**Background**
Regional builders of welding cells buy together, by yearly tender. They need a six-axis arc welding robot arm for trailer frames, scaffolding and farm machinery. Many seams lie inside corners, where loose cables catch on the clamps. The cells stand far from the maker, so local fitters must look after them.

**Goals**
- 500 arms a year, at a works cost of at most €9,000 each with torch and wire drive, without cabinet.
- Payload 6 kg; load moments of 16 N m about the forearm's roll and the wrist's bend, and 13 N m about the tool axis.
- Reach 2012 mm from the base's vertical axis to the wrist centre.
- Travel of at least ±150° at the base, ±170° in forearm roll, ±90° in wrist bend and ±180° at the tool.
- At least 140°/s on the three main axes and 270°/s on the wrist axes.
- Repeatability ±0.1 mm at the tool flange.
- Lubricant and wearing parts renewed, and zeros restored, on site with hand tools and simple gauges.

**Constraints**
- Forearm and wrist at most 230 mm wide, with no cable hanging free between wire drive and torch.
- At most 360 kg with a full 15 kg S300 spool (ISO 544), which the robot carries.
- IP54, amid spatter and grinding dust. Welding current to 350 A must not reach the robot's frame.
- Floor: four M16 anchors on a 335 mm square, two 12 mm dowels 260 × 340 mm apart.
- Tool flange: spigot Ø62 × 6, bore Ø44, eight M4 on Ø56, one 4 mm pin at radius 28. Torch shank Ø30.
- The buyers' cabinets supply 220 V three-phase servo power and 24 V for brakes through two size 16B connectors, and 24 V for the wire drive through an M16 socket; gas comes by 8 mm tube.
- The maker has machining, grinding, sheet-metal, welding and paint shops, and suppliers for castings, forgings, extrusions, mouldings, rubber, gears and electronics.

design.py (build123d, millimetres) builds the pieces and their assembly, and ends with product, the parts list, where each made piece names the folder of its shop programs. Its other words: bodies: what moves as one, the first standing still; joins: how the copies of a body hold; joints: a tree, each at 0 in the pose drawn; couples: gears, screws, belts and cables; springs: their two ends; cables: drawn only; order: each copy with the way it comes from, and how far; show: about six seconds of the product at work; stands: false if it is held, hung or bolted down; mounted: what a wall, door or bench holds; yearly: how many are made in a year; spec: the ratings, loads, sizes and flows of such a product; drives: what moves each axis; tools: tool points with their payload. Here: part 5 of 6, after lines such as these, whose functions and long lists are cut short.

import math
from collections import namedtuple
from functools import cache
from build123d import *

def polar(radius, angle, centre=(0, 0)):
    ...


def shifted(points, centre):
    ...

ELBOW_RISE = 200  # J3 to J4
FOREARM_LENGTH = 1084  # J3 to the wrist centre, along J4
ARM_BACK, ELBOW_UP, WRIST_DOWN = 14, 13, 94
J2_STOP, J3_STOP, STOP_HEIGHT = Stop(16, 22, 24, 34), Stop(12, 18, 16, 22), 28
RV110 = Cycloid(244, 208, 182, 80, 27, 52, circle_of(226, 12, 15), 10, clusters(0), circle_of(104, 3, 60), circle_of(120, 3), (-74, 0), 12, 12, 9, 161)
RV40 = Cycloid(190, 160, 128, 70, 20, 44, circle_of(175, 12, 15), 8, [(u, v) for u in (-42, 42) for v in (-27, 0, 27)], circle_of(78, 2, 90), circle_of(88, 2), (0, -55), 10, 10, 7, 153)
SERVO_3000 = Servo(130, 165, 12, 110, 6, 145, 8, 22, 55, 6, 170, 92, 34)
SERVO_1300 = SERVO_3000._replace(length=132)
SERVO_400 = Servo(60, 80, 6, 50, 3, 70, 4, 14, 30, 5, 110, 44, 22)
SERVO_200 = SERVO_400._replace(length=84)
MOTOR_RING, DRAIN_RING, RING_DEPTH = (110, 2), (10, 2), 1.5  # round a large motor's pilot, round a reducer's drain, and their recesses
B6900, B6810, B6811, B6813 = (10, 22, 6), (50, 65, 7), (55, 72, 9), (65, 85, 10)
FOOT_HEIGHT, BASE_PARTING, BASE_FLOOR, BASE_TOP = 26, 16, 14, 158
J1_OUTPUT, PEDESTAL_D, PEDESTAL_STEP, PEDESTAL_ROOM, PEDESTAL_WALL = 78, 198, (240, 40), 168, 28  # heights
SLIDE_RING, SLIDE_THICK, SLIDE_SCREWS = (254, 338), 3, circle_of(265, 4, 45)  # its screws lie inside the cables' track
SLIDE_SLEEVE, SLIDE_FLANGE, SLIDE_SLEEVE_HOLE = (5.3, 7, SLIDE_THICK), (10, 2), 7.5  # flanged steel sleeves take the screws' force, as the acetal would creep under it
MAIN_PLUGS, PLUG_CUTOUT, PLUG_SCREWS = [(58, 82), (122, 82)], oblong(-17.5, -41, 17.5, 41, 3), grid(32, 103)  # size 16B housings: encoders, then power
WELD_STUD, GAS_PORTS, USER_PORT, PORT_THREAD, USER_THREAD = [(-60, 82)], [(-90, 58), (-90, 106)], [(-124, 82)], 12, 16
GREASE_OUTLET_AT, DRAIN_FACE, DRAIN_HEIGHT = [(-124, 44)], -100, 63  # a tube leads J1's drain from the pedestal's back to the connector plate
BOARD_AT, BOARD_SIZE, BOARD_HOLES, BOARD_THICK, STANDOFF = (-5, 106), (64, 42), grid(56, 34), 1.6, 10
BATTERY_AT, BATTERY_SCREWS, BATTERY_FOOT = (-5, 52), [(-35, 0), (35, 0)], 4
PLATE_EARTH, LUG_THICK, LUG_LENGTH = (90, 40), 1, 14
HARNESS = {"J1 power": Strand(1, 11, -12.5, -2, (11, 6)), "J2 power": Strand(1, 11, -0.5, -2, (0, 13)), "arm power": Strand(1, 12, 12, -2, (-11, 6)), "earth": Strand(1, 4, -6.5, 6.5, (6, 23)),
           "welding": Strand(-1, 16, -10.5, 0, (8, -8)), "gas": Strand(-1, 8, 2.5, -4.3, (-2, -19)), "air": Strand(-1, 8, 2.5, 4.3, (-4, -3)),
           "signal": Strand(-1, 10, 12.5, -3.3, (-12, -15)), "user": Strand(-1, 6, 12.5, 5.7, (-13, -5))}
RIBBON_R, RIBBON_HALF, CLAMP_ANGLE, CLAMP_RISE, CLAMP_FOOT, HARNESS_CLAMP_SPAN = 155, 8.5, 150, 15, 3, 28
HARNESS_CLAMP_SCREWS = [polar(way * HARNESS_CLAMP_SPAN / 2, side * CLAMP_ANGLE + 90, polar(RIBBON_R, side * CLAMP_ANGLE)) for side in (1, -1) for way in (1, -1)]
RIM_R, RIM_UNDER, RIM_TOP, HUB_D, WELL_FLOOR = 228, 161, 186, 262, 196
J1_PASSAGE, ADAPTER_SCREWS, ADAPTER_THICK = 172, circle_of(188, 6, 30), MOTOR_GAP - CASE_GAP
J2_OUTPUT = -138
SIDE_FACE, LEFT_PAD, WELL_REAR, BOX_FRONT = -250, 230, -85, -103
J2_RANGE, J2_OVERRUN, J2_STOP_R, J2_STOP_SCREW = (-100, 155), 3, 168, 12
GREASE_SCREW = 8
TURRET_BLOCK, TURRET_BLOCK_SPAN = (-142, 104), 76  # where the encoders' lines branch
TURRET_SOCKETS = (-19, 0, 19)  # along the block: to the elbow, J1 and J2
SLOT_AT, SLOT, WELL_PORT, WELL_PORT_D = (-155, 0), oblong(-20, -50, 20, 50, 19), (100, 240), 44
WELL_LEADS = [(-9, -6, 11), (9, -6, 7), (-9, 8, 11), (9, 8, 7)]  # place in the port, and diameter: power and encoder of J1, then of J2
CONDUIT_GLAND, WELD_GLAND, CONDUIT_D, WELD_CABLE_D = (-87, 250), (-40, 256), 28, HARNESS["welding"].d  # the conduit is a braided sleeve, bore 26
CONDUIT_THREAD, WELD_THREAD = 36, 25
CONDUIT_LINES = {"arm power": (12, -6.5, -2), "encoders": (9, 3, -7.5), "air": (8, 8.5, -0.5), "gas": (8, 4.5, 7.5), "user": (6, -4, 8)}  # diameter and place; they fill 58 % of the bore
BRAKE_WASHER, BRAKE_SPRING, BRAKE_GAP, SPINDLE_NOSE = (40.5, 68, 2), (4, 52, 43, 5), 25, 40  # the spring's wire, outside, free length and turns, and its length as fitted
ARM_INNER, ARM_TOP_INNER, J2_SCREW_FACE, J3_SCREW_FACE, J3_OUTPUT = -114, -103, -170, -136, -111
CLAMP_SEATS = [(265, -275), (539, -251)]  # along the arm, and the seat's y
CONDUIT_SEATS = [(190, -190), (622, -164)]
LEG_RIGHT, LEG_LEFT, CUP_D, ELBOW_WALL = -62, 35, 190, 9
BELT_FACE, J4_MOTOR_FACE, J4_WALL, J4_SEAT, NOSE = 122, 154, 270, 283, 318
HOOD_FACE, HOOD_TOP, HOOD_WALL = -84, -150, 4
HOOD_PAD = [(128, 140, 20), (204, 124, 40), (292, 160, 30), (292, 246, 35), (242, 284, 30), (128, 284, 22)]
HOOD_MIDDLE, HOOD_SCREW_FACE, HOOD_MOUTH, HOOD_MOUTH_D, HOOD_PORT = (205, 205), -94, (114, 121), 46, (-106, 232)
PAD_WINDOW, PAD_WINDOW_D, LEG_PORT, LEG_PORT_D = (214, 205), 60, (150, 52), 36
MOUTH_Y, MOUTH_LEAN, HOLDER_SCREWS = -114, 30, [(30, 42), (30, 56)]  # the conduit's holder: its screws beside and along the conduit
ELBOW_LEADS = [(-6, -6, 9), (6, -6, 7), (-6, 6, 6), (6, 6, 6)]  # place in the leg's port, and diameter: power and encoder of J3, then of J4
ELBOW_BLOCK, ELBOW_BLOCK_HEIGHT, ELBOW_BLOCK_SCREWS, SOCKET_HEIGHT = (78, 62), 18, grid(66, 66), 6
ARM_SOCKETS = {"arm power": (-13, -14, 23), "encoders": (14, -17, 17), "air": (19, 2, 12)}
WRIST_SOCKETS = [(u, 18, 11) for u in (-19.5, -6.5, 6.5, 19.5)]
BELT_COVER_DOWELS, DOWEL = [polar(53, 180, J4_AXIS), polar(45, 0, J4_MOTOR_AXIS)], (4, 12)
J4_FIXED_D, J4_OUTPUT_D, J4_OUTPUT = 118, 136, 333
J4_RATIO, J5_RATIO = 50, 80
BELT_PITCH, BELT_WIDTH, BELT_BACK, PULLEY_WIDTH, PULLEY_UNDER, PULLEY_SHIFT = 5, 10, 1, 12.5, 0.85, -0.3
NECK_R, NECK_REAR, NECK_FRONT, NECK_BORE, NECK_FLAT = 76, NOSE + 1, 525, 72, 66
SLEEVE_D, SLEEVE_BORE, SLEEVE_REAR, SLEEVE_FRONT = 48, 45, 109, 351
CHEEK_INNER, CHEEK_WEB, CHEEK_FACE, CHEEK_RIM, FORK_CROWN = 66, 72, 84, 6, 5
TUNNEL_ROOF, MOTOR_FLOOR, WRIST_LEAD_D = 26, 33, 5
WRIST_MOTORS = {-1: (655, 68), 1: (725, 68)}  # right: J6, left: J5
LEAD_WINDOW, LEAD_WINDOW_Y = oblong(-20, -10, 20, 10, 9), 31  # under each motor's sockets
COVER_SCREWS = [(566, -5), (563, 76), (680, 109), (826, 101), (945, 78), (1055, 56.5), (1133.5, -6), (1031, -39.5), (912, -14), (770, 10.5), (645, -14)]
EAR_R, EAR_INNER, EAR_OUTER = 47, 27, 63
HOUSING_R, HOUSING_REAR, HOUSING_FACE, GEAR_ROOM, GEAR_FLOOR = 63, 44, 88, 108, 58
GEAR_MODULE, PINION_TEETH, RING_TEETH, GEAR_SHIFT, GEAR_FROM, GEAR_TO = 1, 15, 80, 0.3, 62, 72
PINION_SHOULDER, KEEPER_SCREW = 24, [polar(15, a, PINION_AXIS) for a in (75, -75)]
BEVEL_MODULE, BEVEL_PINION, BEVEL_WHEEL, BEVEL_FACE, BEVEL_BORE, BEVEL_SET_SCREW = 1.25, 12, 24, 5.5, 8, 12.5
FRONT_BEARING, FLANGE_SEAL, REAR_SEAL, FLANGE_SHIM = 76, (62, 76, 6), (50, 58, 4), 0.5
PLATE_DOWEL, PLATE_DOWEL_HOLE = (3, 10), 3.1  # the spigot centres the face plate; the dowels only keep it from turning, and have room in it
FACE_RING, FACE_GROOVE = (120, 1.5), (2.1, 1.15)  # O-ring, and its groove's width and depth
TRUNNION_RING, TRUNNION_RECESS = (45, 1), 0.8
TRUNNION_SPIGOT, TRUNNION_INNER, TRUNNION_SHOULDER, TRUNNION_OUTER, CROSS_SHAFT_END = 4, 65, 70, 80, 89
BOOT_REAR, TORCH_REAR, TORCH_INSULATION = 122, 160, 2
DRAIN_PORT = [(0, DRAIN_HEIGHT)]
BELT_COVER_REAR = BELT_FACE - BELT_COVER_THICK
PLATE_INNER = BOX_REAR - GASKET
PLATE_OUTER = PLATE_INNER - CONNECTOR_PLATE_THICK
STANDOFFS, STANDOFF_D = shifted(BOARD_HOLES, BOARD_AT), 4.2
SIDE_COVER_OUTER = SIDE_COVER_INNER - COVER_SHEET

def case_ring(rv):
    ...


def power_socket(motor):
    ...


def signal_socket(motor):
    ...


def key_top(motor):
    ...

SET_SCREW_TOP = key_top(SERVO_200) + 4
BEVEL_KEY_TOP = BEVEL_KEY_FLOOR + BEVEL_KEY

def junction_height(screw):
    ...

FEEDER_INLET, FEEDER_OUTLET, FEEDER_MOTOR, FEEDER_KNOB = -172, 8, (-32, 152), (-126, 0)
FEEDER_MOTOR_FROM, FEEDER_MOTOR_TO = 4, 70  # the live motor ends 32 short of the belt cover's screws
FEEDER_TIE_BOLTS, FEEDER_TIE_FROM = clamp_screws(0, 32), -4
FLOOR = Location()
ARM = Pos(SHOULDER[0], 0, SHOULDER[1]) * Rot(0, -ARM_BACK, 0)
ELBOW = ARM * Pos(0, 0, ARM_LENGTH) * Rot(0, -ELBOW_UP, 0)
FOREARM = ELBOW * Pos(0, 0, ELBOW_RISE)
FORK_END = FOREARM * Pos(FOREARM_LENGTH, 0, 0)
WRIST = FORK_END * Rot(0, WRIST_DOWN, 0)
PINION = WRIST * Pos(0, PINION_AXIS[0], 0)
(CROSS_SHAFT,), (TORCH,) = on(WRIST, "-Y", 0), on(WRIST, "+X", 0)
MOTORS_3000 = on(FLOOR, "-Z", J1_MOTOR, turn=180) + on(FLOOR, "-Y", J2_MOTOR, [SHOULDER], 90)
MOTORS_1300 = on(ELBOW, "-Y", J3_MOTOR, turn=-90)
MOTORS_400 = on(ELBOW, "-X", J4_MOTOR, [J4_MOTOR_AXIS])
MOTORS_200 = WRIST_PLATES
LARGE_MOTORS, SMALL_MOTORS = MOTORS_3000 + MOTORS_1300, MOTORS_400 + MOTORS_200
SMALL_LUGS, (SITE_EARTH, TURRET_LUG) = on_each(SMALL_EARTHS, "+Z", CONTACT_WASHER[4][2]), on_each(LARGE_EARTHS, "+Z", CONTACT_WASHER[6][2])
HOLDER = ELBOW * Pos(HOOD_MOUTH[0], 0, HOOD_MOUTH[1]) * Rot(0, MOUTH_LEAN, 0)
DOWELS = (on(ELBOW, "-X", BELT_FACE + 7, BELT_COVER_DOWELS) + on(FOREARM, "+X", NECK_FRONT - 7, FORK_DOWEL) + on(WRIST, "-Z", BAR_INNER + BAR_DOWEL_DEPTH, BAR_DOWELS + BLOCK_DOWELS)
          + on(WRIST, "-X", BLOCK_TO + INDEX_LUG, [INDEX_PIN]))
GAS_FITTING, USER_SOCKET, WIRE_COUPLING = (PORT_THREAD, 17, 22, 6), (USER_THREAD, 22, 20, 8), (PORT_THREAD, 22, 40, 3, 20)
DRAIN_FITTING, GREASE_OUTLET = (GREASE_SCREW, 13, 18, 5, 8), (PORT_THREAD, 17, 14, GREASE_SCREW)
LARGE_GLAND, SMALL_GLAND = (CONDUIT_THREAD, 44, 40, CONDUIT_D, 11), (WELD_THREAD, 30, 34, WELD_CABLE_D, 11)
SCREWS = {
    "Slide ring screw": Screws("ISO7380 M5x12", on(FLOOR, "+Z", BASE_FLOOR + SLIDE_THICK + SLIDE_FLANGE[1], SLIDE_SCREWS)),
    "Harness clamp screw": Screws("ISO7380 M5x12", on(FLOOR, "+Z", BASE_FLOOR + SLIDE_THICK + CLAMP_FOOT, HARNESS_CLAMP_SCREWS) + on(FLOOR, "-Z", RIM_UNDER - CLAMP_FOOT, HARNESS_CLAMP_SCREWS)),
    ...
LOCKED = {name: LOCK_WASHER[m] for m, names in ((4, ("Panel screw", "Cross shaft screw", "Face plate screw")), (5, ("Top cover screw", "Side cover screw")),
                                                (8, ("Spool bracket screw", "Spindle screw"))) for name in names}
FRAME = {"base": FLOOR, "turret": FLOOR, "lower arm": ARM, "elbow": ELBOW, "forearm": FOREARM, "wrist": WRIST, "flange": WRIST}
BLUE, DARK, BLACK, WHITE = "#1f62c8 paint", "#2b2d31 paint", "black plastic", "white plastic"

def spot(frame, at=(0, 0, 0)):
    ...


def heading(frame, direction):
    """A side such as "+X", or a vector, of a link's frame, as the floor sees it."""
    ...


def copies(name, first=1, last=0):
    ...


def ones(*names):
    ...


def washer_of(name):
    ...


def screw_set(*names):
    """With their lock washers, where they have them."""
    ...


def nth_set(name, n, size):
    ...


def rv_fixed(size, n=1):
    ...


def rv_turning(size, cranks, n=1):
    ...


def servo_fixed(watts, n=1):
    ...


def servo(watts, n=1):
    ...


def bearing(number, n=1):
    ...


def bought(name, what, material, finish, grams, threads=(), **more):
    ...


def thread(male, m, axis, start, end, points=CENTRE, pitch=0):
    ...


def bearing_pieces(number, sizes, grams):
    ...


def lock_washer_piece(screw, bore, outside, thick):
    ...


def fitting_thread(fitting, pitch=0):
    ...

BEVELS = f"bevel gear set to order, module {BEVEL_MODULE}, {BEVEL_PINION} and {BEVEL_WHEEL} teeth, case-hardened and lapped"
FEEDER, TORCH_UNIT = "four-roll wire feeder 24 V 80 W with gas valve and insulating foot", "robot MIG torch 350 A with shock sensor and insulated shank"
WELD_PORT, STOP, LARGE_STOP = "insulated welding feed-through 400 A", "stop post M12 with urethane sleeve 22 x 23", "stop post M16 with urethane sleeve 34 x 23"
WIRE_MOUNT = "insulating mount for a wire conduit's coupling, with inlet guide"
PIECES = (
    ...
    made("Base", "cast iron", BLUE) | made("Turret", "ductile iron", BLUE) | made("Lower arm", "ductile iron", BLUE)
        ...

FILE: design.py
    | bought("Bevel wheel", BEVELS, "case-hardening steel 16MnCr5", "steel", 30, thread(False, 3, "X", -8, -BEVEL_KEY_TOP - 0.2, [(0, BEVEL_SET_SCREW)]))
    | bought("Bevel pinion", BEVELS, "case-hardening steel 16MnCr5", "steel", 20, thread(False, 4, "Z", CROSS_SHAFT_END, CROSS_SHAFT_END - 9))
    | bought("Small pulley", "timing pulley T5, 20 teeth, bore 14 H7 with keyway", "aluminium 6061-T6", "aluminium", 20, thread(False, 4, "X", SET_SCREW_TOP + 1, key_top(SERVO_200) + 0.2, [(0, PULLEY_WIDTH / 2)]))
    | bought("J4 pulley", "timing pulley T5, 44 teeth, bore 56 H7", "aluminium 6061-T6", "aluminium", 35) | bought("J6 pulley", "timing pulley T5, 52 teeth, bore 10 H7 with keyway", "aluminium 6061-T6", "aluminium", 125)
    | bought("J4 belt", "timing belt 10 T5-420", "rubber CR", "black rubber", 10) | bought("J5 belt", "timing belt 10 T5-830", "rubber CR", "black rubber", 20)
    | bought("J6 belt", "timing belt 10 T5-1050", "rubber CR", "black rubber", 25)
    | bearing_pieces(6900, B6900, 10) | bearing_pieces(6810, B6810, 52) | bearing_pieces(6811, B6811, 83) | bearing_pieces(6813, B6813, 128)
    | bought("Flange seal", "radial shaft seal 62 x 76 x 6", "rubber NBR", "black rubber", 14) | bought("Rear seal", "radial shaft seal 50 x 58 x 4", "rubber NBR", "black rubber", 5)
    | bought("Ear cap", "end cap seal 40 x 7", "rubber NBR", "black rubber", 12) | bought("Zero plug", "pull plug for a 4 mm hole", "rubber NBR", "black rubber", 0.2)
    | bought("Shim", "shim ring 10 x 13 x 1", "steel C45", "steel", 0.4) | bought("End washer", "shaft end washer 4.3 x 16 x 1.2", "steel C45", "zinc steel", 2)
    | bought("Inner spacer", "distance ring 10.1 x 13 x 3", "steel C45", "steel", 1.2) | bought("Distance ring", "distance ring 56.2 x 60 x 5", "steel C45", "steel", 14)
    | bought("Flange shim", "shim ring 79 x 84.8, chosen from 0.3 to 0.7 for no end play", "steel C45", "steel", 3) | bought("Keeper washer", "large washer ISO 7093 4.3 x 12 x 1", "steel C45", "zinc steel", 0.8)
    | bought("Pinion shim", "shim ring 10 x 13, chosen from 0.3 to 0.7 to set the bevels' play", "steel C45", "steel", 0.2)
    | bought("Wheel shim", "shim ring 8 x 13, chosen from 0.3 to 0.7 to set the bevels' play", "steel C45", "steel", 0.3)
    | bought("Pulley key", "parallel key DIN 6885 B 3 x 3 x 6", "steel C45", "steel", 0.4) | bought("Bevel key", "parallel key DIN 6885 A 2 x 2 x 12", "steel C45", "steel", 0.4)
    | bought("Stop post", STOP, "alloy steel 42CrMo4", "blackened steel", 62, thread(True, J3_STOP.screw, "Z", 0, -J3_STOP.thread)) | bought("Stop sleeve", STOP, "TPU", "black rubber", 5)
    | bought("J2 stop post", LARGE_STOP, "alloy steel 42CrMo4", "blackened steel", 140, thread(True, J2_STOP.screw, "Z", 0, -J2_STOP.thread)) | bought("J2 stop sleeve", LARGE_STOP, "TPU", "black rubber", 13)
    | bought("Dust seal", "felt strip 6 x 6, laid in a ring", "felt", "grey felt", 12) | bought("Slot grommet", "split cable grommet for a 100 x 40 mm hole, nine lines", "rubber EPDM", "black rubber", 40)
    | bought("Left harness clamp", "block clamp with a split rubber insert, four lines", "PA6", BLACK, 22) | bought("Right harness clamp", "block clamp with a split rubber insert, five lines", "PA6", BLACK, 22)
    | bought("Conduit holder", "flanged holder with bell mouth and rubber insert for 28 mm conduit", "PA6", BLACK, 50)
    | bought("Brake washer", "friction washer 40.5 x 68 x 2", "phenolic laminate", "#6b4a2b plastic", 5)
    | bought("Brake spring", "compression spring, wire {}, outside {}, free length {}, {} turns, ends closed and ground".format(*BRAKE_SPRING), "spring steel", "blackened steel", 72)
    | bought("Small contact washer", "serrated lock washer DIN 6798 A 4.3", "spring steel", "zinc steel", 0.1) | bought("Large contact washer", "serrated lock washer DIN 6798 A 6.4", "spring steel", "zinc steel", 0.3)
    | bought("Bonded seal", "bonded sealing washer 8.7 x 13 x 1", "steel C45", "zinc steel", 0.5)
    | bought("Slide ring sleeve", "flanged spacer sleeve {} x {} x {}, flange {} x {}".format(*SLIDE_SLEEVE, *SLIDE_FLANGE), "steel C45", "zinc steel", 1.3)
    | bought("Well grommet", "split cable grommet for a 44 mm hole, four leads", "rubber EPDM", "black rubber", 16)
    | bought("Elbow grommet", "split cable grommet for a 36 mm hole, four leads", "rubber EPDM", "black rubber", 9)
    | bought("Fork grommet", "split cable grommet for a 40 x 20 mm hole, two leads", "rubber EPDM", "black rubber", 8)
    | bought("Small earth lug", "ring terminal M4", "copper", "nickel", 1) | bought("Large earth lug", "ring terminal M6", "copper", "nickel", 2)
    | bought("Eye bolt", "eye bolt DIN 580 M16", "steel C45", "zinc steel", 280, thread(True, 16, "Z", 0, -27))
    | bought("Cable saddle", "cable saddle 16 mm", "steel DC01", "black paint", 14) | bought("Conduit saddle", "conduit saddle 28 mm", "steel DC01", "black paint", 22)
    | bought("Main plug", "heavy-duty bulkhead connector, size 16B, 40 pins and earth, 500 V 16 A a pole, coded", "aluminium A380", "grey paint", 260)
    | bought("Signal plug", "heavy-duty bulkhead connector, size 16B, 40 sockets, 250 V 10 A a pole, coded", "aluminium A380", "grey paint", 260)
    | bought("Stud boot", "insulating boot for a welding terminal", "rubber EPDM", "black rubber", 25)
    | bought("Drain fitting", "push-in fitting M8 for 8 mm tube", "brass C360", "nickel", 12, fitting_thread(DRAIN_FITTING))
    | bought("Grease outlet", "push-in bulkhead fitting for 8 mm tube, tapped M8", "brass C360", "nickel", 25,
             fitting_thread(GREASE_OUTLET) + thread(False, GREASE_SCREW, "Z", GREASE_OUTLET[2], GREASE_OUTLET[2] - 12))
    | bought("Weld stud", WELD_PORT, "copper", "copper", 66) | bought("Weld bush", WELD_PORT, "bakelite", BLACK, 26, thread(True, WELD_THREAD, "Z", 0, -16, pitch=1.5))
    | bought("Gas fitting", "push-in bulkhead fitting for 8 mm tube", "brass C360", "nickel", 30, fitting_thread(GAS_FITTING))
    | bought("User socket", "circular socket, 16 poles, 60 V 5 A", "brass C360", "nickel", 35, fitting_thread(USER_SOCKET, 1.5))
    | bought("Wire coupling", "quick coupling for wire conduit", "steel C45", "blackened steel", 90, fitting_thread(WIRE_COUPLING))
    | bought("Coupling bush", WIRE_MOUNT, "PA6", BLACK, 4) | bought("Wire inlet", WIRE_MOUNT, "PA6", BLACK, 11, thread(False, PORT_THREAD, "Z", 0, 12))
    | bought("Large gland", "conduit gland M36 x 1.5 with a five-hole seal", "PA6", WHITE, 45, fitting_thread(LARGE_GLAND, 1.5)) | bought("Small gland", "cable gland M25 x 1.5", "PA6", WHITE, 20, fitting_thread(SMALL_GLAND, 1.5))
    | bought("Large gland nut", "gland lock nut M36 x 1.5", "PA6", WHITE, 5, thread(False, CONDUIT_THREAD, "Z", 0, 6, pitch=1.5))
    | bought("Small gland nut", "gland lock nut M25 x 1.5", "PA6", WHITE, 3, thread(False, WELD_THREAD, "Z", 0, 6, pitch=1.5))
    | bought("Turret junction", "sealed distributor with four keyed sockets and plugs for encoder lines, 60 V 4 A", "PA6-GF30 V0", BLACK, 70)
    | bought("Elbow junction", "sealed distributor with gasket, keyed sockets and plugs, four fixed leads and an air union, 250 V 30 A", "PA6-GF30 V0", BLACK, 160)
    | bought("Battery pack", "encoder battery pack 3.6 V, two lithium thionyl chloride AA cells with fuse, in its holder", "ABS V0", BLACK, 60)
    | bought("Backup capacitor", "double-layer capacitor 0.47 F 5.5 V, coin type", "aluminium 6061-T6", BLACK, 6)
    | bought("Wire spool", "welding wire 1.2 mm, 15 kg on an S300 spool", "mild steel S235", "#c9cbcd plastic", 15700, prop=True)
    | bought("Feeder foot", FEEDER, "phenolic laminate", BLACK, 95) | bought("Feeder knob", FEEDER, "PA6", BLACK, 20, thread(False, 6, "Z", 242, 266))
    | bought("Feeder frame", FEEDER, "aluminium A380", "aluminium", 2450,
             thread(True, 6, "Z", 242, 262, [FEEDER_KNOB]) + thread(False, 4, "X", FEEDER_MOTOR_FROM, FEEDER_TIE_FROM - 1, shifted(FEEDER_TIE_BOLTS, FEEDER_MOTOR)))
    | bought("Feeder motor", FEEDER, "steel DC01", "zinc steel", 1400, thread(True, 4, "Z", FEEDER_MOTOR_FROM, FEEDER_TIE_FROM, FEEDER_TIE_BOLTS))
    | bought("Cable boot", "power pin boot of the torch cable", "PA6", BLACK, 60, thread(False, 16, "Z", TORCH_REAR, TORCH_REAR - 14, pitch=1.5))
    | bought("Torch body", TORCH_UNIT, "copper", "#e9b9a0 paint", 560, thread(True, 16, "Z", TORCH_REAR, TORCH_REAR - 12, pitch=1.5)) | bought("Shock sensor", TORCH_UNIT, "aluminium 6061-T6", "aluminium", 300)
    | bought("Torch sleeve", TORCH_UNIT, "phenolic laminate", BLACK, 10)
    | bought("Sensor boot", TORCH_UNIT, "PA6", BLACK, 60) | bought("Torch neck clamp", TORCH_UNIT, "copper", "#e9b9a0 paint", 220) | bought("Torch neck", TORCH_UNIT, "copper", BLACK, 180)
    | bought("Torch collar", TORCH_UNIT, "copper", "#e9b9a0 paint", 30) | bought("Torch insulator", TORCH_UNIT, "bakelite", "#f0ddd0 plastic", 10) | bought("Nozzle", TORCH_UNIT, "copper", "#e9b9a0 paint", 110)
    | {name: {"bought": size} for name, size in (("Fitting nut", "ISO4035 M12"), ("Socket nut", "ISO4035 M16x1.5"), ("Standoff", "STANDOFF M3x10"), ("Earth washer", "ISO7089 M6"),
                                                 ("Tool pin", "ISO2338 4x10"), ("Dowel", "ISO2338 {}x{}".format(*DOWEL)), ("Plate dowel", "ISO2338 {}x{}".format(*PLATE_DOWEL)))}
    | {f"{name} O-ring": {"bought": "ORING {}x{}".format(*sizes)} for name, sizes in (("Motor", MOTOR_RING), ("Large case", case_ring(RV110)), ("Small case", case_ring(RV40)), ("Drain", DRAIN_RING),
                                                                                      ("Face", FACE_RING), ("Trunnion", TRUNNION_RING))}
    # Screws of drives and links are class 12.9. All but the earth screws, which go in dry, are set with threadlocker, and with sealant where their hole opens into a grease room or a cable box.
    | {name: {"bought": screw.size, "finish": "blackened steel"} for name, screw in SCREWS.items()}
    | {piece: entry for name, sizes in LOCKED.items() for piece, entry in lock_washer_piece(name, *sizes).items()}
)

TORCH_PARTS = ones("Torch body", "Torch sleeve", "Shock sensor", "Sensor boot", "Torch neck clamp", "Torch neck", "Torch collar", "Torch insulator", "Nozzle")
FEEDER_PARTS = ones("Feeder foot", "Feeder frame", "Feeder motor", "Feeder knob")


def small_drive_fixed(n):
    return copies("Motor plate", n) + nth_set("Small motor screw", n, 4) + nth_set("Motor plate screw", n, 4)


def small_pulley(n):
    return copies("Small pulley", n) + copies("Pulley set screw", n)


def large_drive_fixed(n):
    return copies("Motor O-ring", n) + copies("Fill plug", n) + nth_set("Large motor screw", n, 4)


BODIES = {
    "base": ones("Base"),
    "turret": [*ones("Turret", "J1 adapter", "Top cover", "Side cover", "Large gland", "Small gland", "Large gland nut", "Small gland nut", "Eye bolt", "Turret junction", "Spool bracket",
                     "Spool spindle", "Wire spool", "Brake washer", "Brake spring", "Spool cap", "Wire coupling", "Coupling bush", "Wire inlet", "Well grommet", "Slot grommet", "Dust seal",
                     "Top gasket", "Side gasket", "Notch plug", "Large earth lug", "Large lug screw"), "Large contact washer-2", *copies("Large case O-ring", 1, 2),
               "Left harness clamp-2", "Right harness clamp-2", *nth_set("Harness clamp screw", 2, len(HARNESS_CLAMP_SCREWS)),
               *copies("Bonded seal", 1, len(ADAPTER_SCREWS)), *rv_fixed("RV110", 1), *rv_fixed("RV110", 2), *servo_fixed(3000, 1), *servo_fixed(3000, 2),
               *large_drive_fixed(1), *large_drive_fixed(2), *screw_set("J1 case screw", "J1 adapter screw", "J2 case screw", "J2 stop screw", "Top cover screw", "Side cover screw",
                                                                        "Turret junction screw", "Spool bracket screw", "Spindle screw", "Spool cap screw")],
    "J1 rotor": ones("Servo 3000 rotor", "RV110 input gear", "Input gear screw"),
    "J2 rotor": ["Servo 3000 rotor-2", "RV110 input gear-2", "Input gear screw-2"],
    "lower arm": [*ones("Lower arm", "Stop post", "Stop sleeve", "J2 stop post", "J2 stop sleeve"), *rv_turning("RV110", 3, 2), *rv_turning("RV40", 2), *copies("Cable saddle", 1, 2),
                  *copies("Conduit saddle", 1, 2), *copies("Drain plug", 2, 3), *copies("Drain O-ring", 2, 3), *screw_set("J2 carrier screw", "J3 carrier screw", "Saddle screw")],
    "elbow": [*ones("Elbow housing", "Elbow hood", "Elbow junction", "Elbow grommet", "Belt cover", "J4 belt", "Bearing 6811 outer", "J4 circular spline", "Feeder bracket", "Small case O-ring"),
              *FEEDER_PARTS, *copies("Stop post", 2, 3), *copies("Stop sleeve", 2, 3), "Small contact washer-2", "Small earth lug-2", "Small lug screw-2", "Conduit holder-1", *copies("Dowel", 1, 2),
              *rv_fixed("RV40"), *servo_fixed(1300), *large_drive_fixed(3), *servo_fixed(400), *small_drive_fixed(1),
              *screw_set("J3 case screw", "Hood screw", "Elbow junction screw", "Conduit holder screw", "J4 unit screw", "Belt cover screw", "Feeder bracket screw", "Feeder screw")],
    "J3 rotor": ["Servo 1300 rotor-1", "RV40 input gear-1", "Input gear screw-3"],
    "J4 rotor": ["Servo 400 rotor-1", *small_pulley(1)],
    "J4 input": [*ones("J4 drive shaft", "J4 pulley", "Distance ring", "J4 wave generator", "Bearing 6811 inner"), *screw_set("Wave generator screw")],
    "forearm": [*ones("Neck", "Fork", "Cable sleeve", "J4 flexspline", "Left cover", "Right cover", "J5 belt", "J6 belt", "J5 flexspline", "Bearing 6813 outer", "Zero plug"), *copies("Neck panel", 1, 2),
                *copies("Cover gasket", 1, 2), *copies("Fork grommet", 1, 2), *servo_fixed(200, 1), *servo_fixed(200, 2), *small_drive_fixed(2), *small_drive_fixed(3),
                "Dowel-3", *screw_set("Neck screw", "Panel screw", "Fork screw", "Cheek plug", "J5 unit screw", "Cover screw")],
    "J5 rotor": ["Servo 200 rotor-1", *small_pulley(2)],
    "J5 input": ["J5 wave generator-1", *small_pulley(4)],
    "J6 rotor": ["Servo 200 rotor-2", *small_pulley(3)],
    "wrist": [*ones("Wrist body", "J5 circular spline", "Ear cap", "Trunnion", "Bearing spacer", "Bearing 6813 inner", "Bearing 6810 outer", "Face plate", "Flange seal"),
              *ones("Rear seal", "Flange shim", "Face O-ring", "Trunnion O-ring"), *copies("Keeper washer", 1, 2), *copies("Plate dowel", 1, 2),
              "Bearing 6813 outer-2", *copies("Bearing 6900 outer", 1, 4), *screw_set("J5 output screw", "Trunnion screw", "Keeper screw", "Wrist plug", "Face plate screw")],
    "J6 cross shaft": [*ones("Bevel pinion", "Pinion shim", "Inner spacer", "Shim", "Pulley key", "J6 pulley", "End washer"), *screw_set("Cross shaft screw"), *copies("Bearing 6900 inner", 1, 2)],
    "J6 pinion": [*ones("Pinion shaft", "Bevel key", "Bevel wheel", "Wheel shim", "Bevel set screw"), *copies("Bearing 6900 inner", 3, 4)],
    "flange": [*ones("Tool flange", "Bearing 6810 inner", "Tool pin", "Torch adapter", "Torch bar", "Torch clamp", "Cable boot"), "Bearing 6813 inner-2", *TORCH_PARTS,
               *copies("Dowel", 4, 8), *screw_set("Tool screw", "Torch bar screw", "Pinch screw")],
}

# The standoffs are clinched, and the pins are m6 in H7; both are drawn at their holes' size
DOWEL_SEATS = ["Elbow housing-1"] * 2 + ["Neck-1"] + ["Torch adapter-1"] * 2 + ["Torch clamp-1"] * 3
PRESSED = [*(("Connector plate-1", standoff) for standoff in copies("Standoff", 1, len(STANDOFFS))), ("Cable sleeve-1", "Neck-1"), ("Ear cap-1", "Wrist body-1"), ("Flange seal-1", "Face plate-1"),
           ("Tool pin-1", "Tool flange-1"), ("J4 pulley-1", "J4 drive shaft-1"), ("Bearing 6811 inner-1", "J4 drive shaft-1"), ("Rear seal-1", "Wrist body-1"), ("Bearing 6813 inner-1", "Trunnion-1"),
           ("Bearing 6813 outer-1", "Fork-1"), ("Bearing 6813 inner-2", "Tool flange-1"), ("Bearing 6810 inner-1", "Tool flange-1"), ("Stud boot-1", "Weld bush-1"), ("Zero plug-1", "Fork-1"),
           *zip(copies("Dowel", 1, len(DOWELS)), DOWEL_SEATS), *((dowel, "Wrist body-1") for dowel in copies("Plate dowel", 1, 2)),
           *((f"Bearing 6900 inner-{n}", "Bevel pinion-1") for n in (1, 2)), *((f"Bearing 6900 outer-{n}", "Trunnion-1") for n in (1, 2)),
           *((f"Bearing 6900 inner-{n}", "Pinion shaft-1") for n in (3, 4)), *((f"Bearing 6900 outer-{n}", "Wrist body-1") for n in (3, 4))]
GROMMETS = [("Well grommet-1", "Turret-1"), ("Slot grommet-1", "Turret-1"), ("Elbow grommet-1", "Elbow housing-1"), *((grommet, "Fork-1") for grommet in copies("Fork grommet", 1, 2))]
GLUED = [("J1 buffer-1", "Base-1"), ("Dust seal-1", "Turret-1"), ("Notch plug-1", "Turret-1"), ("Backup capacitor-1", "Battery board-1")]  # the capacitor is soldered too


def hinge(name, fixed, moving, frame, side, limits=None, pose=0):
    joint = {"name": name, "type": "hinge", "on": fixed, "moves": moving, "at": spot(frame), "axis": heading(frame, side)}
    return joint | ({"range": [limit - pose for limit in limits]} if limits else {})


# The controller limits each axis. Beyond their limits the main axes meet buffers: J1 at 167 degrees, J2 at -103 and 158, J3 at -93 and 163.
JOINTS = [
    hinge("J1", "base", "turret", FLOOR * Pos(0, 0, J1_OUTPUT), "+Z", (-165, 165)),
    hinge("J2", "turret", "lower arm", ARM * Pos(0, J2_OUTPUT, 0), "+Y", J2_RANGE, -ARM_BACK),
    hinge("J3", "lower arm", "elbow", ELBOW * Pos(0, J3_OUTPUT, 0), "-Y", (-80, 150), ELBOW_UP),
    hinge("J4", "elbow", "forearm", FOREARM * Pos(J4_OUTPUT, 0, 0), "+X", (-190, 190)),
    hinge("J5", "forearm", "wrist", FORK_END, "+Y", (-105, 110), WRIST_DOWN),
    hinge("J6", "wrist", "flange", WRIST * Pos(FRONT_BEARING, 0, 0), "+X", (-210, 210)),
    hinge("J1 rotor", "turret", "J1 rotor", MOTORS_3000[0], "-Z"),
    hinge("J2 rotor", "turret", "J2 rotor", MOTORS_3000[1], "-Z"),
    hinge("J3 rotor", "elbow", "J3 rotor", MOTORS_1300[0], "+Z"),
    hinge("J4 input", "elbow", "J4 input", FOREARM * Pos(J4_SEAT, 0, 0), "+X"),
    hinge("J4 rotor", "elbow", "J4 rotor", MOTORS_400[0], "-Z"),
    hinge("J5 input", "forearm", "J5 input", FORK_END * Pos(0, CHEEK_WEB, 0), "+Y"),
    hinge("J5 rotor", "forearm", "J5 rotor", MOTORS_200[0], "+Z"),
    hinge("J6 pinion", "wrist", "J6 pinion", PINION * Pos(PINION_SHOULDER, 0, 0), "+X"),
    hinge("J6 cross shaft", "wrist", "J6 cross shaft", CROSS_SHAFT * Pos(0, 0, EAR_OUTER), "+Z"),
    hinge("J6 rotor", "forearm", "J6 rotor", MOTORS_200[1], "+Z"),
]
COUPLES = [
    {"follows": "J1 rotor", "drive": "J1", "ratio": -RV110.ratio, "between": ["RV110 input gear-1", "RV110 carrier-1"], "unit": True},
    {"follows": "J2 rotor", "drive": "J2", "ratio": RV110.ratio, "between": ["RV110 input gear-2", "RV110 carrier-2"], "unit": True},
    {"follows": "J3 rotor", "drive": "J3", "ratio": -RV40.ratio, "between": ["RV40 input gear-1", "RV40 carrier-1"], "unit": True},
    {"follows": "J4 input", "drive": "J4", "ratio": -J4_RATIO, "between": ["J4 wave generator-1", "J4 flexspline-1"], "unit": True},
    {"follows": "J4 rotor", "drive": "J4 input", "between": ["Small pulley-1", "J4 pulley-1"], "belt": "J4 belt-1"},
    {"follows": "J5 input", "drive": "J5", "ratio": J5_RATIO + 1, "between": ["J5 wave generator-1", "J5 circular spline-1"], "unit": True},
    {"follows": "J5 rotor", "drive": "J5 input", "between": ["Small pulley-2", "Small pulley-4"], "belt": "J5 belt-1"},
    {"follows": "J6 pinion", "drive": "J6", "ratio": -RING_TEETH / PINION_TEETH, "between": ["Pinion shaft-1", "Tool flange-1"]},
    {"follows": "J6 cross shaft", "drive": "J6 pinion", "ratio": -BEVEL_WHEEL / BEVEL_PINION, "between": ["Bevel pinion-1", "Bevel wheel-1"]},
    # J5 turns the cross shaft too, which the controller cancels; the couple names J6's share only
    {"follows": "J6 rotor", "drive": "J6 cross shaft", "between": ["Small pulley-3", "J6 pulley-1"], "belt": "J6 belt-1"},
]


def drive(joint, watts, n, rated, peak, speed, **more):
    return {"joint": joint, "by": [f"Servo {watts} stator-{n}", f"Servo {watts} rotor-{n}"], "rated": rated, "peak": peak, "speed": speed, "brake": True, **more}


# Each rating is the lesser of the gearing's and of motor x ratio x efficiency.
DRIVES = [drive("J1", 3000, 1, 1078, 2695, 160), drive("J2", 3000, 2, 1078, 2695, 160), drive("J3", 1300, 1, 412, 1029, 169),
          drive("J4", 400, 1, 76, 216, 301), drive("J5", 200, 1, 22, 43, 338), drive("J6", 200, 2, 15, 30, 535, **{"with": "J5"})]


# ---------------------------------------------------------------- Order of assembly
def put(what, frame=FLOOR, side="", travel=60):
    what = [what] if isinstance(what, str) else what
    return {"put": what, **({"from": heading(frame, side), "travel": travel} if side else {})}


def put_by(what, frame, *moves):
    """Several straight moves (side, length), from its place outward."""
    return {"put": [what] if isinstance(what, str) else what, "path": [[round(length * value, 3) for value in heading(frame, side)] for side, length in moves]}


def fasten(name, travel=80, first=1, last=0):
    places = SCREWS[name].places
    return put(copies(name, first, last or len(places)), places[first - 1], "+Z", travel)


def fasten_locked(*words):
    """The lock washers, and then their screws."""
    step = fasten(*words)
    return [step | {"put": [washer_of(copy) for copy in step["put"]]}, step]


def group(name, *steps):
    return {"group": name, "steps": list(steps)}


def large_motor(joint, n, watts, copy, gear_copy, *more):
    place = LARGE_MOTORS[n - 1]
    return group(f"{joint} motor", put(servo(watts, copy)), put(gear_copy, place, "+Z", 70), fasten("Input gear screw", 30, n, n), put(f"Motor O-ring-{n}", place, "+Z", 80), *more)


def small_motor(joint, n, watts, copy):
    place = SMALL_MOTORS[n - 1]
    return group(f"{joint} motor", put(servo(watts, copy)), put(f"Motor plate-{n}", place, "+Z"), fasten("Small motor screw", 150, 4 * n - 3, 4 * n), put(f"Small pulley-{n}", place, "+Z", 30),
                 fasten("Pulley set screw", 60, n, n))


def belt_on(name):
    return {"put": [name], "in_place": "wound"}


ORDER = [
    put("Base-1"), put("Slide ring-1", FLOOR, "+Z", 160), put(copies("Slide ring sleeve", 1, len(SLIDE_SCREWS)), FLOOR, "+Z", 160), fasten("Slide ring screw", 170),
    put(ones("Left harness clamp", "Right harness clamp"), FLOOR, "+Z", 160), fasten("Harness clamp screw", 160, 1, 4),
    put("Drain fitting-1", FLOOR, "-X", 240), put("J1 buffer-1", FLOOR, "+Z", 20), put("Large contact washer-1", FLOOR, "+Z", 150), put("Earth washer-1", FLOOR, "+Z", 150), fasten("Earth screw", 160),
    group("battery board", put("Battery board-1"), put("Backup capacitor-1", FLOOR, "+X", 20)),
    group("connector plate", put("Connector plate-1"), put(copies("Standoff", 1, 4), FLOOR, "-X", 20), put(ones("Signal plug", "Main plug"), FLOOR, "-X"), fasten("Plug screw"),
          put(ones("Weld stud", "Weld bush"), FLOOR, "-X"), put([*ones("User socket", "Grease outlet"), *copies("Gas fitting", 1, 2)], FLOOR, "-X"),
          put(["Socket nut-1", "Small gland nut-2", *copies("Fitting nut", 1, 3)], FLOOR, "+X"), fasten("Drain plug", 60, 1, 1), put("Stud boot-1", FLOOR, "-X", 80),
          put("Small contact washer-1", FLOOR, "+X"), put("Small earth lug-1", FLOOR, "+X"), fasten("Small lug screw", 60, 1, 1),
          put("Battery pack-1", FLOOR, "+X"), fasten("Battery screw"), put("@battery board", FLOOR, "+X"), fasten("Board screw")),
    put("Plate gasket-1", FLOOR, "-X"), put("@connector plate", FLOOR, "-X"), fasten("Connector plate screw"),
    large_motor("J1", 1, 3000, 1, "RV110 input gear-1", put("J1 adapter-1", FLOOR, "-Z", 90), fasten("Large motor screw", 240, 1, 4), fasten("Fill plug", 60, 1, 1)),
    group("turret", put("Turret-1"), put("Well grommet-1", FLOOR, "+X", 40), put("@J1 motor", FLOOR, "-Z", 280), put(copies("Bonded seal", 1, len(ADAPTER_SCREWS)), FLOOR, "-Z"),
          fasten("J1 adapter screw"), put("Large case O-ring-1", FLOOR, "-Z"), put(rv_fixed("RV110", 1) + rv_turning("RV110", 3, 1), FLOOR, "-Z", 100), fasten("J1 case screw"),
          put(["Dust seal-1", "Left harness clamp-2", "Right harness clamp-2"], FLOOR, "-Z", 100), fasten("Harness clamp screw", 100, 5, 8), put("Slot grommet-1", FLOOR, "+Z", 140),
          put("Turret junction-1", FLOOR, "+Z", 120), fasten("Turret junction screw", 120), put("Large contact washer-2", FLOOR, "+Z", 120), put("Large earth lug-1", FLOOR, "+Z", 120),
          fasten("Large lug screw", 120), put("Notch plug-1", FLOOR, "-Y")),
    put("Drain O-ring-1", FLOOR, "+Z", 100), put("@turret", FLOOR, "+Z", 120), fasten("J1 carrier screw", 110),
    put("Large case O-ring-2", FLOOR, "-Y", 220), put(rv_fixed("RV110", 2) + rv_turning("RV110", 3, 2), FLOOR, "-Y", 220), fasten("J2 case screw", 200),
    large_motor("J2", 2, 3000, 2, "RV110 input gear-2"), put("@J2 motor", FLOOR, "+Y", 340), fasten("Large motor screw", 300, 5, 8), fasten("Fill plug", 300, 2, 2), fasten("J2 stop screw", 180),
    group("side cover", put("Side cover-1"), put(ones("Large gland", "Small gland"), FLOOR, "-Y"), put(ones("Large gland nut", "Small gland nut"), FLOOR, "+Y")),
    put("Side gasket-1", FLOOR, "-Y"), put("@side cover", FLOOR, "-Y"), *fasten_locked("Side cover screw"),
    put("Top gasket-1", FLOOR, "+Z", 120), put("Top cover-1", FLOOR, "+Z", 120), *fasten_locked("Top cover screw"), put("Eye bolt-1", FLOOR, "+Z"),
    group("lower arm", put("Lower arm-1"), put(copies("Drain O-ring", 2, 3), FLOOR, "+Y"), put(ones("Stop post", "Stop sleeve"), FLOOR, "+Y"), put(ones("J2 stop post", "J2 stop sleeve"), FLOOR, "+Y")),
    put("@lower arm", FLOOR, "-Y", 200), fasten("J2 carrier screw", 160), fasten("Drain plug", 140, 2, 3),
    put(copies("Cable saddle", 1, 2) + copies("Conduit saddle", 1, 2), FLOOR, "-Y", 140), fasten("Saddle screw", 140),
    group("J4 unit", put(ones("J4 circular spline", "J4 flexspline", "J4 wave generator")), put("J4 drive shaft-1", FOREARM, "-X"), fasten("Wave generator screw", 180),
          put("J4 pulley-1", FOREARM, "-X"), put("Distance ring-1", FOREARM, "-X", 30), put(bearing(6811), FOREARM, "-X", 30)),
    small_motor("J4", 1, 400, 1), large_motor("J3", 3, 1300, 1, "RV40 input gear-1"),

    group("elbow", put("Elbow housing-1"), put("@J4 unit", FOREARM, "+X", 220), fasten("J4 unit screw", 190), put_by("@J4 motor", ELBOW, ("+X", 35), ("+Y", 150)), belt_on("J4 belt-1"),
          put(copies("Dowel", 1, 2), ELBOW, "-X", 30), put("Belt cover-1", ELBOW, "-X", 30), fasten("Belt cover screw"), fasten("Motor plate screw", 200, 1, 4),
          put("Small case O-ring-1", ELBOW, "-Y", 100), put(rv_fixed("RV40") + rv_turning("RV40", 2), ELBOW, "-Y", 100), fasten("J3 case screw"),
          put("@J3 motor", ELBOW, "+Y", 280), fasten("Large motor screw", 240, 9, 12), fasten("Fill plug", 70, 3, 3), *(put([f"Stop post-{n}", f"Stop sleeve-{n}"], ELBOW, "-Y") for n in (2, 3)),
          put("Elbow grommet-1", ELBOW, "+Y", 30), put("Elbow junction-1", ELBOW, "-Y"), fasten("Elbow junction screw"), put("Conduit holder-1", ELBOW, "-Y"), fasten("Conduit holder screw"),
          put("Small contact washer-2", ELBOW, "-Y"), put("Small earth lug-2", ELBOW, "-Y"), fasten("Small lug screw", 60, 2, 2)),
    put("@elbow", FLOOR, "+Y", 60), fasten("J3 carrier screw", 160), put("Elbow hood-1", FLOOR, "-Y", 80), fasten("Hood screw"),
    group("neck", put("Neck-1"), put("Cable sleeve-1", FOREARM, "-X"), put("Dowel-3", FOREARM, "+X", 20)), put("@neck", FOREARM, "+X", 250), fasten("Neck screw", 220),
    put("Fork-1", FOREARM, "+X", 30), *(put_by(nth_set("Fork screw", n, 2), FOREARM, ("-X", 40), (side, 60)) for n, side in ((1, "+Z"), (2, "-Z"))),
    fasten("Cheek plug", 30, 1, 1), fasten("Cheek plug", 30, 2, 2), put("Neck panel-1", FLOOR, "+Y"), *fasten_locked("Panel screw", 60, 1, 4), put("Neck panel-2", FLOOR, "-Y"), *fasten_locked("Panel screw", 60, 5, 8),
    group("pinion", put("Pinion shaft-1"), put(bearing(6900, 4), WRIST, "-X"), put("Bearing spacer-1", WRIST, "-X"), put(bearing(6900, 3), WRIST, "-X"), put("Wheel shim-1", WRIST, "-X"),
          put("Bevel key-1", WRIST, "-Y", 20)),
    group("flange", put("Tool flange-1"), put(bearing(6810), WRIST, "-X", 20), put(bearing(6813, 2), WRIST, "+X", 30), put("Tool pin-1", WRIST, "+X", 20)),
    group("face plate", put("Face plate-1"), put("Flange seal-1", WRIST, "+X", 20), put("Face O-ring-1", WRIST, "-X", 20), put("Flange shim-1", WRIST, "-X", 20)),
    group("wrist", put("Wrist body-1"), put("Ear cap-1", WRIST, "+Y", 50), put("Rear seal-1", WRIST, "+X"), put(copies("Plate dowel", 1, 2), WRIST, "+X", 20),
          put("@pinion", WRIST, "+X", 100), put(copies("Keeper washer", 1, 2), WRIST, "+X"), fasten("Keeper screw"),
          put_by("Bevel wheel-1", WRIST, ("-X", 17.5), ("-Y", 50)), fasten("Bevel set screw", 30),
          put("@flange", WRIST, "+X"), put("@face plate", WRIST, "+X"), *fasten_locked("Face plate screw"), fasten("Wrist plug", 30, 1, 1), fasten("Wrist plug", 30, 2, 2)),
    put("@wrist", WRIST, "+X", 150), put(ones("J5 circular spline", "J5 flexspline", "J5 wave generator"), FLOOR, "+Y"), fasten("J5 unit screw"),
    put_by(screw_set("J5 output screw"), WRIST, ("-Y", 26), ("-X", 120)),
    group("trunnion", put("Trunnion-1"), put(bearing(6813, 1), CROSS_SHAFT, "-Z", 30), put(bearing(6900, 1), CROSS_SHAFT, "-Z", 30), put("Pinion shim-1", CROSS_SHAFT, "-Z", 30),
          put("Bevel pinion-1", CROSS_SHAFT, "-Z", 40), put("Trunnion O-ring-1", CROSS_SHAFT, "-Z", 30), put("Inner spacer-1", CROSS_SHAFT, "+Z", 30),
          put(bearing(6900, 2), CROSS_SHAFT, "+Z", 30), put("Shim-1", CROSS_SHAFT, "+Z", 20), put("Pulley key-1", CROSS_SHAFT, "+X", 50)),
    put("@trunnion", FLOOR, "-Y"), fasten("Trunnion screw"), put("J6 pulley-1", FLOOR, "-Y"), put("End washer-1", FLOOR, "-Y"), *fasten_locked("Cross shaft screw"),
    put("Small pulley-4", FLOOR, "+Y"), fasten("Pulley set screw", 70, 4, 4),
    small_motor("J5", 2, 200, 1), put("@J5 motor", FLOOR, "+Y", 160), fasten("Motor plate screw", 60, 5, 8), belt_on("J5 belt-1"),
    small_motor("J6", 3, 200, 2), put("@J6 motor", FLOOR, "-Y", 160), fasten("Motor plate screw", 60, 9, 12), belt_on("J6 belt-1"),
    put(copies("Fork grommet", 1, 2), FOREARM, "-Z", 20),  # they close round the motors' leads, whose plugs have gone down through the open windows
    put("Zero plug-1", FLOOR, "+Y", 30), put("Cover gasket-1", FLOOR, "+Y"), put("Left cover-1", FLOOR, "+Y"), fasten("Cover screw", 60, 1, len(COVER_SCREWS)),
    put("Cover gasket-2", FLOOR, "-Y"), put("Right cover-1", FLOOR, "-Y"), fasten("Cover screw", 60, len(COVER_SCREWS) + 1),
    put("Feeder bracket-1", ELBOW, "+Z", 200), fasten("Feeder bracket screw", 200), put(FEEDER_PARTS, ELBOW, "+Z", 200), fasten("Feeder screw", 200),
    group("spool holder", put("Spool bracket-1"), put("Spool spindle-1", FLOOR, "+Y"), *fasten_locked("Spindle screw"), put("Coupling bush-1", FLOOR, "+Z"), put("Wire coupling-1", FLOOR, "+Z"),
          put_by("Wire inlet-1", FLOOR, ("-Z", 15), ("+Y", 60))),
    put("@spool holder", FLOOR, "+Y"), *fasten_locked("Spool bracket screw", 140), put("Wire spool-1", FLOOR, "+Y", 150),
    *(put(copy, FLOOR, "+Y") for copy in ones("Brake washer", "Brake spring", "Spool cap")), fasten("Spool cap screw"),
    group("torch holder", put("Torch clamp-1"), put(copies("Dowel", 6, 7), WRIST, "-Z", 20), put("Dowel-8", WRIST, "+X", 20), put("Torch bar-1", WRIST, "-Z"), fasten("Torch bar screw", 60, 3, 4)),
    put("Torch adapter-1", WRIST, "+X"), fasten("Tool screw"), put(copies("Dowel", 4, 5), WRIST, "-Z", 20), put("@torch holder", WRIST, "-Z", 90), fasten("Torch bar screw", 60, 1, 2),
    put(TORCH_PARTS, WRIST, "+X", 90), fasten("Pinch screw"), put("Cable boot-1", WRIST, "-X", 240),
]


# ---------------------------------------------------------------- Cables
def via(body, at, direction, frame=None):
    frame = frame or FRAME[body]
    return [body, spot(frame, at), heading(frame, direction)]


def cable(d, *through, finish="black rubber"):
    return {"d": d, "finish": finish, "through": list(through)}


def round_j1(body, radius, angle, z, turning, climb=0):
    """A place in the base's ring, heading round J1."""
    return via(body, (*polar(radius, angle), z), (*polar(turning, angle + 90), climb))


def harness(name, start, *rest, finish="black rubber"):
    """A line from the connector plate: through the base's clamp, out along the slide ring, back under the turret, through its clamp and up its slot.
    Each ribbon is tied flat, and its bend presses the two runs against slide ring and turret, so that it rolls."""
    side, d, out, inward, slot = HARNESS[name]
    radius, floor, ((x, y),) = RIBBON_R + out, BASE_FLOOR + SLIDE_THICK, shifted([slot], SLOT_AT)
    low, high, held = floor + RIBBON_HALF + inward, RIM_UNDER - RIBBON_HALF - inward, CLAMP_RISE - RIBBON_HALF
    turn = side * (45 - math.degrees((high - low) / 2 / radius))
    return cable(d, via("base", start, "+X"), via("base", (-186, side * (45 + out), low + 15), (1, 0, -0.15)), round_j1("base", radius, side * CLAMP_ANGLE, low + held, -side),
                 *(round_j1("base", radius, side * angle, low, -side) for angle in (120, 82, 45)), via("base", (*polar(radius, turn), (low + high) / 2), "+Z"),
                 *(round_j1("turret", radius, side * angle, high, side) for angle in (45, 82, 120)), round_j1("turret", radius, side * CLAMP_ANGLE, high - held, side),
                 via("turret", (x + 1, y + side * 16, RIM_UNDER - 1), (-0.2, -side, 1)), via("turret", (x, y, WELL_FLOOR + 1.5), "+Z"), *rest, finish=finish)


def into_socket(body, motor, place, socket):
    return via(body, socket(motor), "-Y", place)


def on_turret_junction(socket, d, direction):
    return via("turret", (TURRET_BLOCK[0], TURRET_BLOCK[1] + TURRET_SOCKETS[socket], WELL_FLOOR + junction_height(6) + SOCKET_HEIGHT + d / 2), direction)


def on_elbow_junction(socket, d, direction):
    return via("elbow", (PAD_WINDOW[0] + socket[0], HOOD_FACE - ELBOW_BLOCK_HEIGHT - SOCKET_HEIGHT - d / 2, PAD_WINDOW[1] + socket[1]), direction)


def through_well(lead, n, socket, *between):
    """Through the well's grommet to the motor of J1 or J2."""
    dy, dz, _ = WELL_LEADS[lead]
    return [*(via("turret", (x, WELL_PORT[0] + dy, WELL_PORT[1] + dz), "+X") for x in (BOX_FRONT + 4, WELL_REAR + 3)), *between, into_socket("turret", SERVO_3000, MOTORS_3000[n], socket)]


def into_conduit(name):
    """Along the cable box to the conduit's gland."""
    _, dx, dz = CONDUIT_LINES[name]
    x, z = CONDUIT_GLAND[0] + dx, CONDUIT_GLAND[1] + dz
    return [via("turret", (x - 55, -80, z), (0.35, -1, 0)), via("turret", (x - 19, -140, z), (0.55, -1, 0)), via("turret", (x, SIDE_COVER_OUTER + LARGE_GLAND[4], z), "-Y")]


def out_of_conduit(name, *rest, finish="black rubber"):
    d, beside, dy = CONDUIT_LINES[name]
    return cable(d, via("elbow", (-beside, MOUTH_Y + dy, HOLDER_SCREWS[1][1]), "+Z", HOLDER), *rest, finish=finish)


def elbow_lead(lead, motor, place, socket, *between):
    """From the junction's underside, through the housing and out of its left side."""
    (x, z), (port_x, port_z), (dx, dz, d) = PAD_WINDOW, LEG_PORT, ELBOW_LEADS[lead]
    return cable(d, via("elbow", (x + dx, HOOD_FACE, z - dz - 6), "+Y"), via("elbow", (x + dx - 6, -38, 160 - dz), (-0.25, 0.5, -1)), via("elbow", (port_x + 15 + dx, -14, 88), (-0.6, 0.3, -1)),
                 via("elbow", (port_x + dx, LEG_LEFT + 1.5, port_z - dz), "+Y"), *between, into_socket("elbow", motor, place, socket))


def wrist_lead(n, dy, dz, side, socket):
    """Out of the hood's port, through the sleeve beside the torch cable, and up into the hump; its plug lies in the fork's open tunnel."""
    port_y, port_z = HOOD_PORT
    y, motor = -14 + abs(dz) / 4, MOTORS_200[side < 0]
    under = Pos(0, WRIST_MOTORS[side][1] - socket(SERVO_200)[1] - TUNNEL_ROOF + 3, 0)
    return cable(WRIST_LEAD_D, on_elbow_junction(WRIST_SOCKETS[n], WRIST_LEAD_D, (-1, -0.45, 0.3 * n)), via("elbow", (HOOD_PAD[-1][0], port_y + 7 + dy, port_z + dz / 2), "-X"),
                 via("elbow", (72, -55, ELBOW_RISE + 16 + dz), "+Y"), via("elbow", (BELT_COVER_REAR, y, ELBOW_RISE + dz), "+X"), via("forearm", (SLEEVE_FRONT, y, dz), "+X"),
                 via("forearm", (NECK_FRONT, dy - 8 * side, 18), "+X"), via("forearm", (WRIST_MOTORS[side][0] - 34, -side * LEAD_WINDOW_Y, dz / 2), "+X"),
                 into_socket("forearm", SERVO_200, motor * under, socket), into_socket("forearm", SERVO_200, motor, socket))


def feeder_line(name, dz, *rest, finish="black rubber"):
    """From the conduit, out of the hood's port and back to the feeder."""
    x, y, z = HOOD_PAD[-1][0], HOOD_FACE - 0.4 - CONDUIT_LINES[name][0] / 2, HOOD_PORT[1] + dz
    return out_of_conduit(name, via("elbow", (x + 32, y - 6, z - 26), (0, 0.2, 1)), via("elbow", (x + 6, y, z), "-X"), via("elbow", (x - 8, y, z), "-X"), *rest, finish=finish)


def from_lug(body, lug, direction):
    return via(body, (0, LUG_LENGTH, 2.1), direction, lug)


def up_the_arm(y, z, lean=0):
    return via("lower arm", (0, y, z), (0, lean, 1))


PLUG_REAR, FITTING_REAR, TUBE, GREEN = PLATE_OUTER + 14, PLATE_OUTER + 16, "#2f6fd0 plastic", "#7fb52a plastic"
(SIGNAL_Y, PLUG_Z), (POWER_Y, _) = MAIN_PLUGS
# Rails, all from the cabinet, which holds their breaker and fuses; its two-channel stop relay cuts the drives and lets the brakes close:
#   220 V three-phase from six servo amplifiers, by the main plug's 16 A poles: 45 A peak to J1 and J2 (three poles a phase, 48 A), 22 A to J3 (two, 32 A), 8 A to J4, 5 A to J5 and J6 (one)
#     J1 and J2 each have one unbroken cable to their motor; the arm's power cable takes the other four to the elbow's junction (30 A)
#   24 V 4 A from the brake supply to the six brakes, on the main plug's last seven poles and in each motor's power lead
#   24 V 4 A from the user socket, by the user line, to the feeder's motor and gas valve, and on through the torch cable to the shock sensor's switch
#   5 V 1.5 A and the serial lines of the six encoders, by the signal plug, the signal line and both junctions; 3.6 V from the battery board keeps their count
#   welding current to 350 A from the weld stud through the welding cable, the feeder and the torch cable; it returns through the work
#     stud, feeder, torch, and the wire back to its spool, whose body is plastic, are insulated from the robot
#   shielding gas from the lower fitting to the feeder's valve and on through the torch cable; air from the upper fitting ends at the elbow's junction, for the user
#   earth: the site's to the foot, the cabinet's to a lug each on connector plate, turret and elbow, all on serrated washers, and in each motor's power lead
# The plugs on the junctions are angled. The conduit bends to 60 at least, five diameters of its thickest line. It and the torch cable are each drawn as one core
CABLES = [
    harness("J1 power", (PLUG_REAR, POWER_Y, PLUG_Z - 14), via("turret", (-141, 46, 232), (0.1, 1, 0.1)), *through_well(0, 0, power_socket, via("turret", (0, 150, 268), (0.1, 0.3, 1)))),
    harness("J2 power", (PLUG_REAR, POWER_Y, PLUG_Z), via("turret", (-149, 54, 246), (0.35, 1, 0.15)),
            *through_well(2, 1, power_socket, via("turret", (-38, 104, 330), "+Z"), via("turret", (-10, 108, 470), (0.3, 0, 1)))),
    harness("arm power", (PLUG_REAR, POWER_Y, PLUG_Z + 14), via("turret", (-162, -35, 246), (0.2, -1, 0.1)), *into_conduit("arm power")),
    harness("earth", (PLUG_REAR, POWER_Y, PLUG_Z - 30), via("turret", (-163, 30, 214), (-1, 0.5, 0)), from_lug("turret", TURRET_LUG, "-Y"), finish=GREEN),
    harness("signal", (PLUG_REAR, SIGNAL_Y, PLUG_Z), via("turret", (-180, 24, 232), (-0.2, 1, 0)), via("turret", (TURRET_BLOCK[0] - 23, TURRET_BLOCK[1], WELL_FLOOR + 12), (0.15, 1, -0.15))),
    harness("user", (FITTING_REAR, *USER_PORT[0]), via("turret", (-166, -40, 257), (0.25, -1, 0.2)), *into_conduit("user")),
    *(harness(name, (FITTING_REAR, *port), *into_conduit(name), finish=TUBE) for name, port in zip(("gas", "air"), GAS_PORTS)),
    harness("welding", (FITTING_REAR, *WELD_STUD[0]), via("turret", (-126, -66, 244), (0.25, -1, -0.1)), via("turret", (-108, -133, 226), (0.6, -0.8, -0.1)),
            via("turret", (WELD_GLAND[0], SIDE_FACE + 12, WELD_GLAND[1]), "-Y"), via("turret", (WELD_GLAND[0], SIDE_COVER_OUTER - SMALL_GLAND[2], WELD_GLAND[1]), "-Y"),
            via("turret", (-24, -376, 345), (0.45, -0.3, 0.85)), via("lower arm", (-22, -400, 55), (0.5, 0.2, 0.85)),
            up_the_arm(CLAMP_SEATS[0][1] - WELD_CABLE_D / 2, CLAMP_SEATS[0][0]), up_the_arm(-289, 390, 0.05), up_the_arm(CLAMP_SEATS[1][1] - WELD_CABLE_D / 2, CLAMP_SEATS[1][0], 0.08),
            via("lower arm", (-50, -232, 735), (-0.15, 0.2, 1)), via("elbow", (-26, -120, 172), (0.1, 1, 0.6)), via("elbow", (-28, -17, ELBOW_RISE), "+Y")),
    cable(8, via("base", (DRAIN_FACE - DRAIN_FITTING[2], *DRAIN_PORT[0]), "-X"), via("base", (-175, -4, DRAIN_HEIGHT), (-1, -0.2, 0)), via("base", (-240, -80, 40), (-0.5, -1, -0.1)),
          via("base", (FITTING_REAR, *GREASE_OUTLET_AT[0]), "-X"), finish=WHITE),
    *(cable(2, via("base", (PLATE_INNER + 17, BATTERY_AT[0] + y, BATTERY_AT[1] + 8), "+X"), via("base", (PLATE_INNER + 34, BOARD_AT[0] + y, 84), "+Z"),
            via("base", (PLATE_OUTER + STANDOFF + BOARD_THICK, BOARD_AT[0] + y, BOARD_AT[1] - 12), "-X"), finish=colour) for y, colour in ((-1.3, "red plastic"), (1.3, BLACK))),
    cable(5, via("base", (PLATE_OUTER + STANDOFF + BOARD_THICK, BOARD_AT[0], BOARD_AT[1] + 12), "+X"), via("base", (PLATE_INNER + 42, 26, 114), "+Y"), via("base", (PLUG_REAR, MAIN_PLUGS[0][0], 110), "-X")),
    cable(WELL_LEADS[1][2], on_turret_junction(1, WELL_LEADS[1][2], "+X"), *through_well(1, 0, signal_socket, via("turret", (-20, 152, 300), (0.2, 0.1, 1)))),
    cable(WELL_LEADS[3][2], on_turret_junction(2, WELL_LEADS[3][2], (1, -0.2, 0.3)),
          *through_well(3, 1, signal_socket, via("turret", (-48, 124, 330), (0, 0.1, 1)), via("turret", (-5, 144, 475), (0.5, 0, 1)))),
    cable(CONDUIT_LINES["encoders"][0], on_turret_junction(0, CONDUIT_LINES["encoders"][0], (0.2, -1, 0)), via("turret", (-124, 20, 226), "-Y"), *into_conduit("encoders")),
    cable(CONDUIT_D, via("turret", (CONDUIT_GLAND[0], SIDE_COVER_OUTER + LARGE_GLAND[4], CONDUIT_GLAND[1]), "-Y"), via("turret", (CONDUIT_GLAND[0], SIDE_COVER_OUTER - LARGE_GLAND[2], CONDUIT_GLAND[1]), "-Y"),
          via("turret", (-62, -384, 335), (0.4, -0.2, 0.9)), via("lower arm", (-68, -335, 20), (0.6, 0.85, 0.7)),
          up_the_arm(CONDUIT_SEATS[0][1] - CONDUIT_D / 2, CONDUIT_SEATS[0][0]), up_the_arm(-236, 380), up_the_arm(CONDUIT_SEATS[1][1] - CONDUIT_D / 2, CONDUIT_SEATS[1][0], 0.1),
          via("lower arm", (30, -202, 796), (0.55, 0.45, 1)), *(via("elbow", (0, MOUTH_Y, along), "+Z", HOLDER) for along in (20, HOLDER_SCREWS[1][1]))),
    *(out_of_conduit(name, on_elbow_junction(socket, CONDUIT_LINES[name][0], (1, 0, slope)), finish=finish)
      for (name, socket), slope, finish in zip(ARM_SOCKETS.items(), (0, -0.2, 0), ("black rubber", "black rubber", TUBE))),
    elbow_lead(0, SERVO_1300, MOTORS_1300[0], power_socket),
    elbow_lead(1, SERVO_1300, MOTORS_1300[0], signal_socket, via("elbow", (122, 96, 24), (-0.4, 1, -0.4))),
    elbow_lead(2, SERVO_400, MOTORS_400[0], power_socket, via("elbow", (214, 114, 104), (1, 0.4, 0.7))),
    elbow_lead(3, SERVO_400, MOTORS_400[0], signal_socket, via("elbow", (222, 100, 102), (1, 0.3, 0.7))),
    wrist_lead(0, -3, -9, 1, power_socket),
    wrist_lead(1, 3, -3, 1, signal_socket),
    wrist_lead(2, 3, 3, -1, power_socket),
    wrist_lead(3, -3, 9, -1, signal_socket),
    feeder_line("gas", 4, via("elbow", (50, -76, 240), (-1, 0.4, -0.2)), via("elbow", (-4, -17, ELBOW_RISE), "+Y"), finish=TUBE),
    feeder_line("user", -4, via("elbow", (70, -92, 190), (-0.6, 0, -1)), via("elbow", (FEEDER_MOTOR_TO - 24, FEEDER_MOTOR[0] - 27, FEEDER_MOTOR[1]), "+Y")),
    cable(3, from_lug("base", SMALL_LUGS[0], "+Y"), via("base", (PLATE_INNER + 20, 92, 70), (1, 0.3, 0)), via("base", (PLATE_INNER + 34, 104, 62), (0, 1, -0.6)), via("base", (PLUG_REAR, 112, 54), "-X"), finish=GREEN),
    cable(3, from_lug("elbow", SMALL_LUGS[1], "+Y"), via("elbow", (PAD_WINDOW[0], HOOD_FACE - 10, PAD_WINDOW[1] + ELBOW_BLOCK[1] / 2), "-Z"), finish=GREEN),
    # The torch cable is 1220 long: it bows up between the cheeks, and so has 20 to spare when the wrist is straight.
    cable(20, via("elbow", (FEEDER_OUTLET, 0, ELBOW_RISE), "+X"), via("elbow", (BELT_COVER_REAR, 2, ELBOW_RISE), "+X"), via("forearm", (SLEEVE_FRONT, 2, 0), "+X"), via("forearm", (790, 0, 0), "+X"),
          via("forearm", (FOREARM_LENGTH - 62, 0, 46), "+X"), via("wrist", (HOUSING_REAR - 20, 0, 0), "+X"), via("flange", (BOOT_REAR, 0, 0), "+X")),
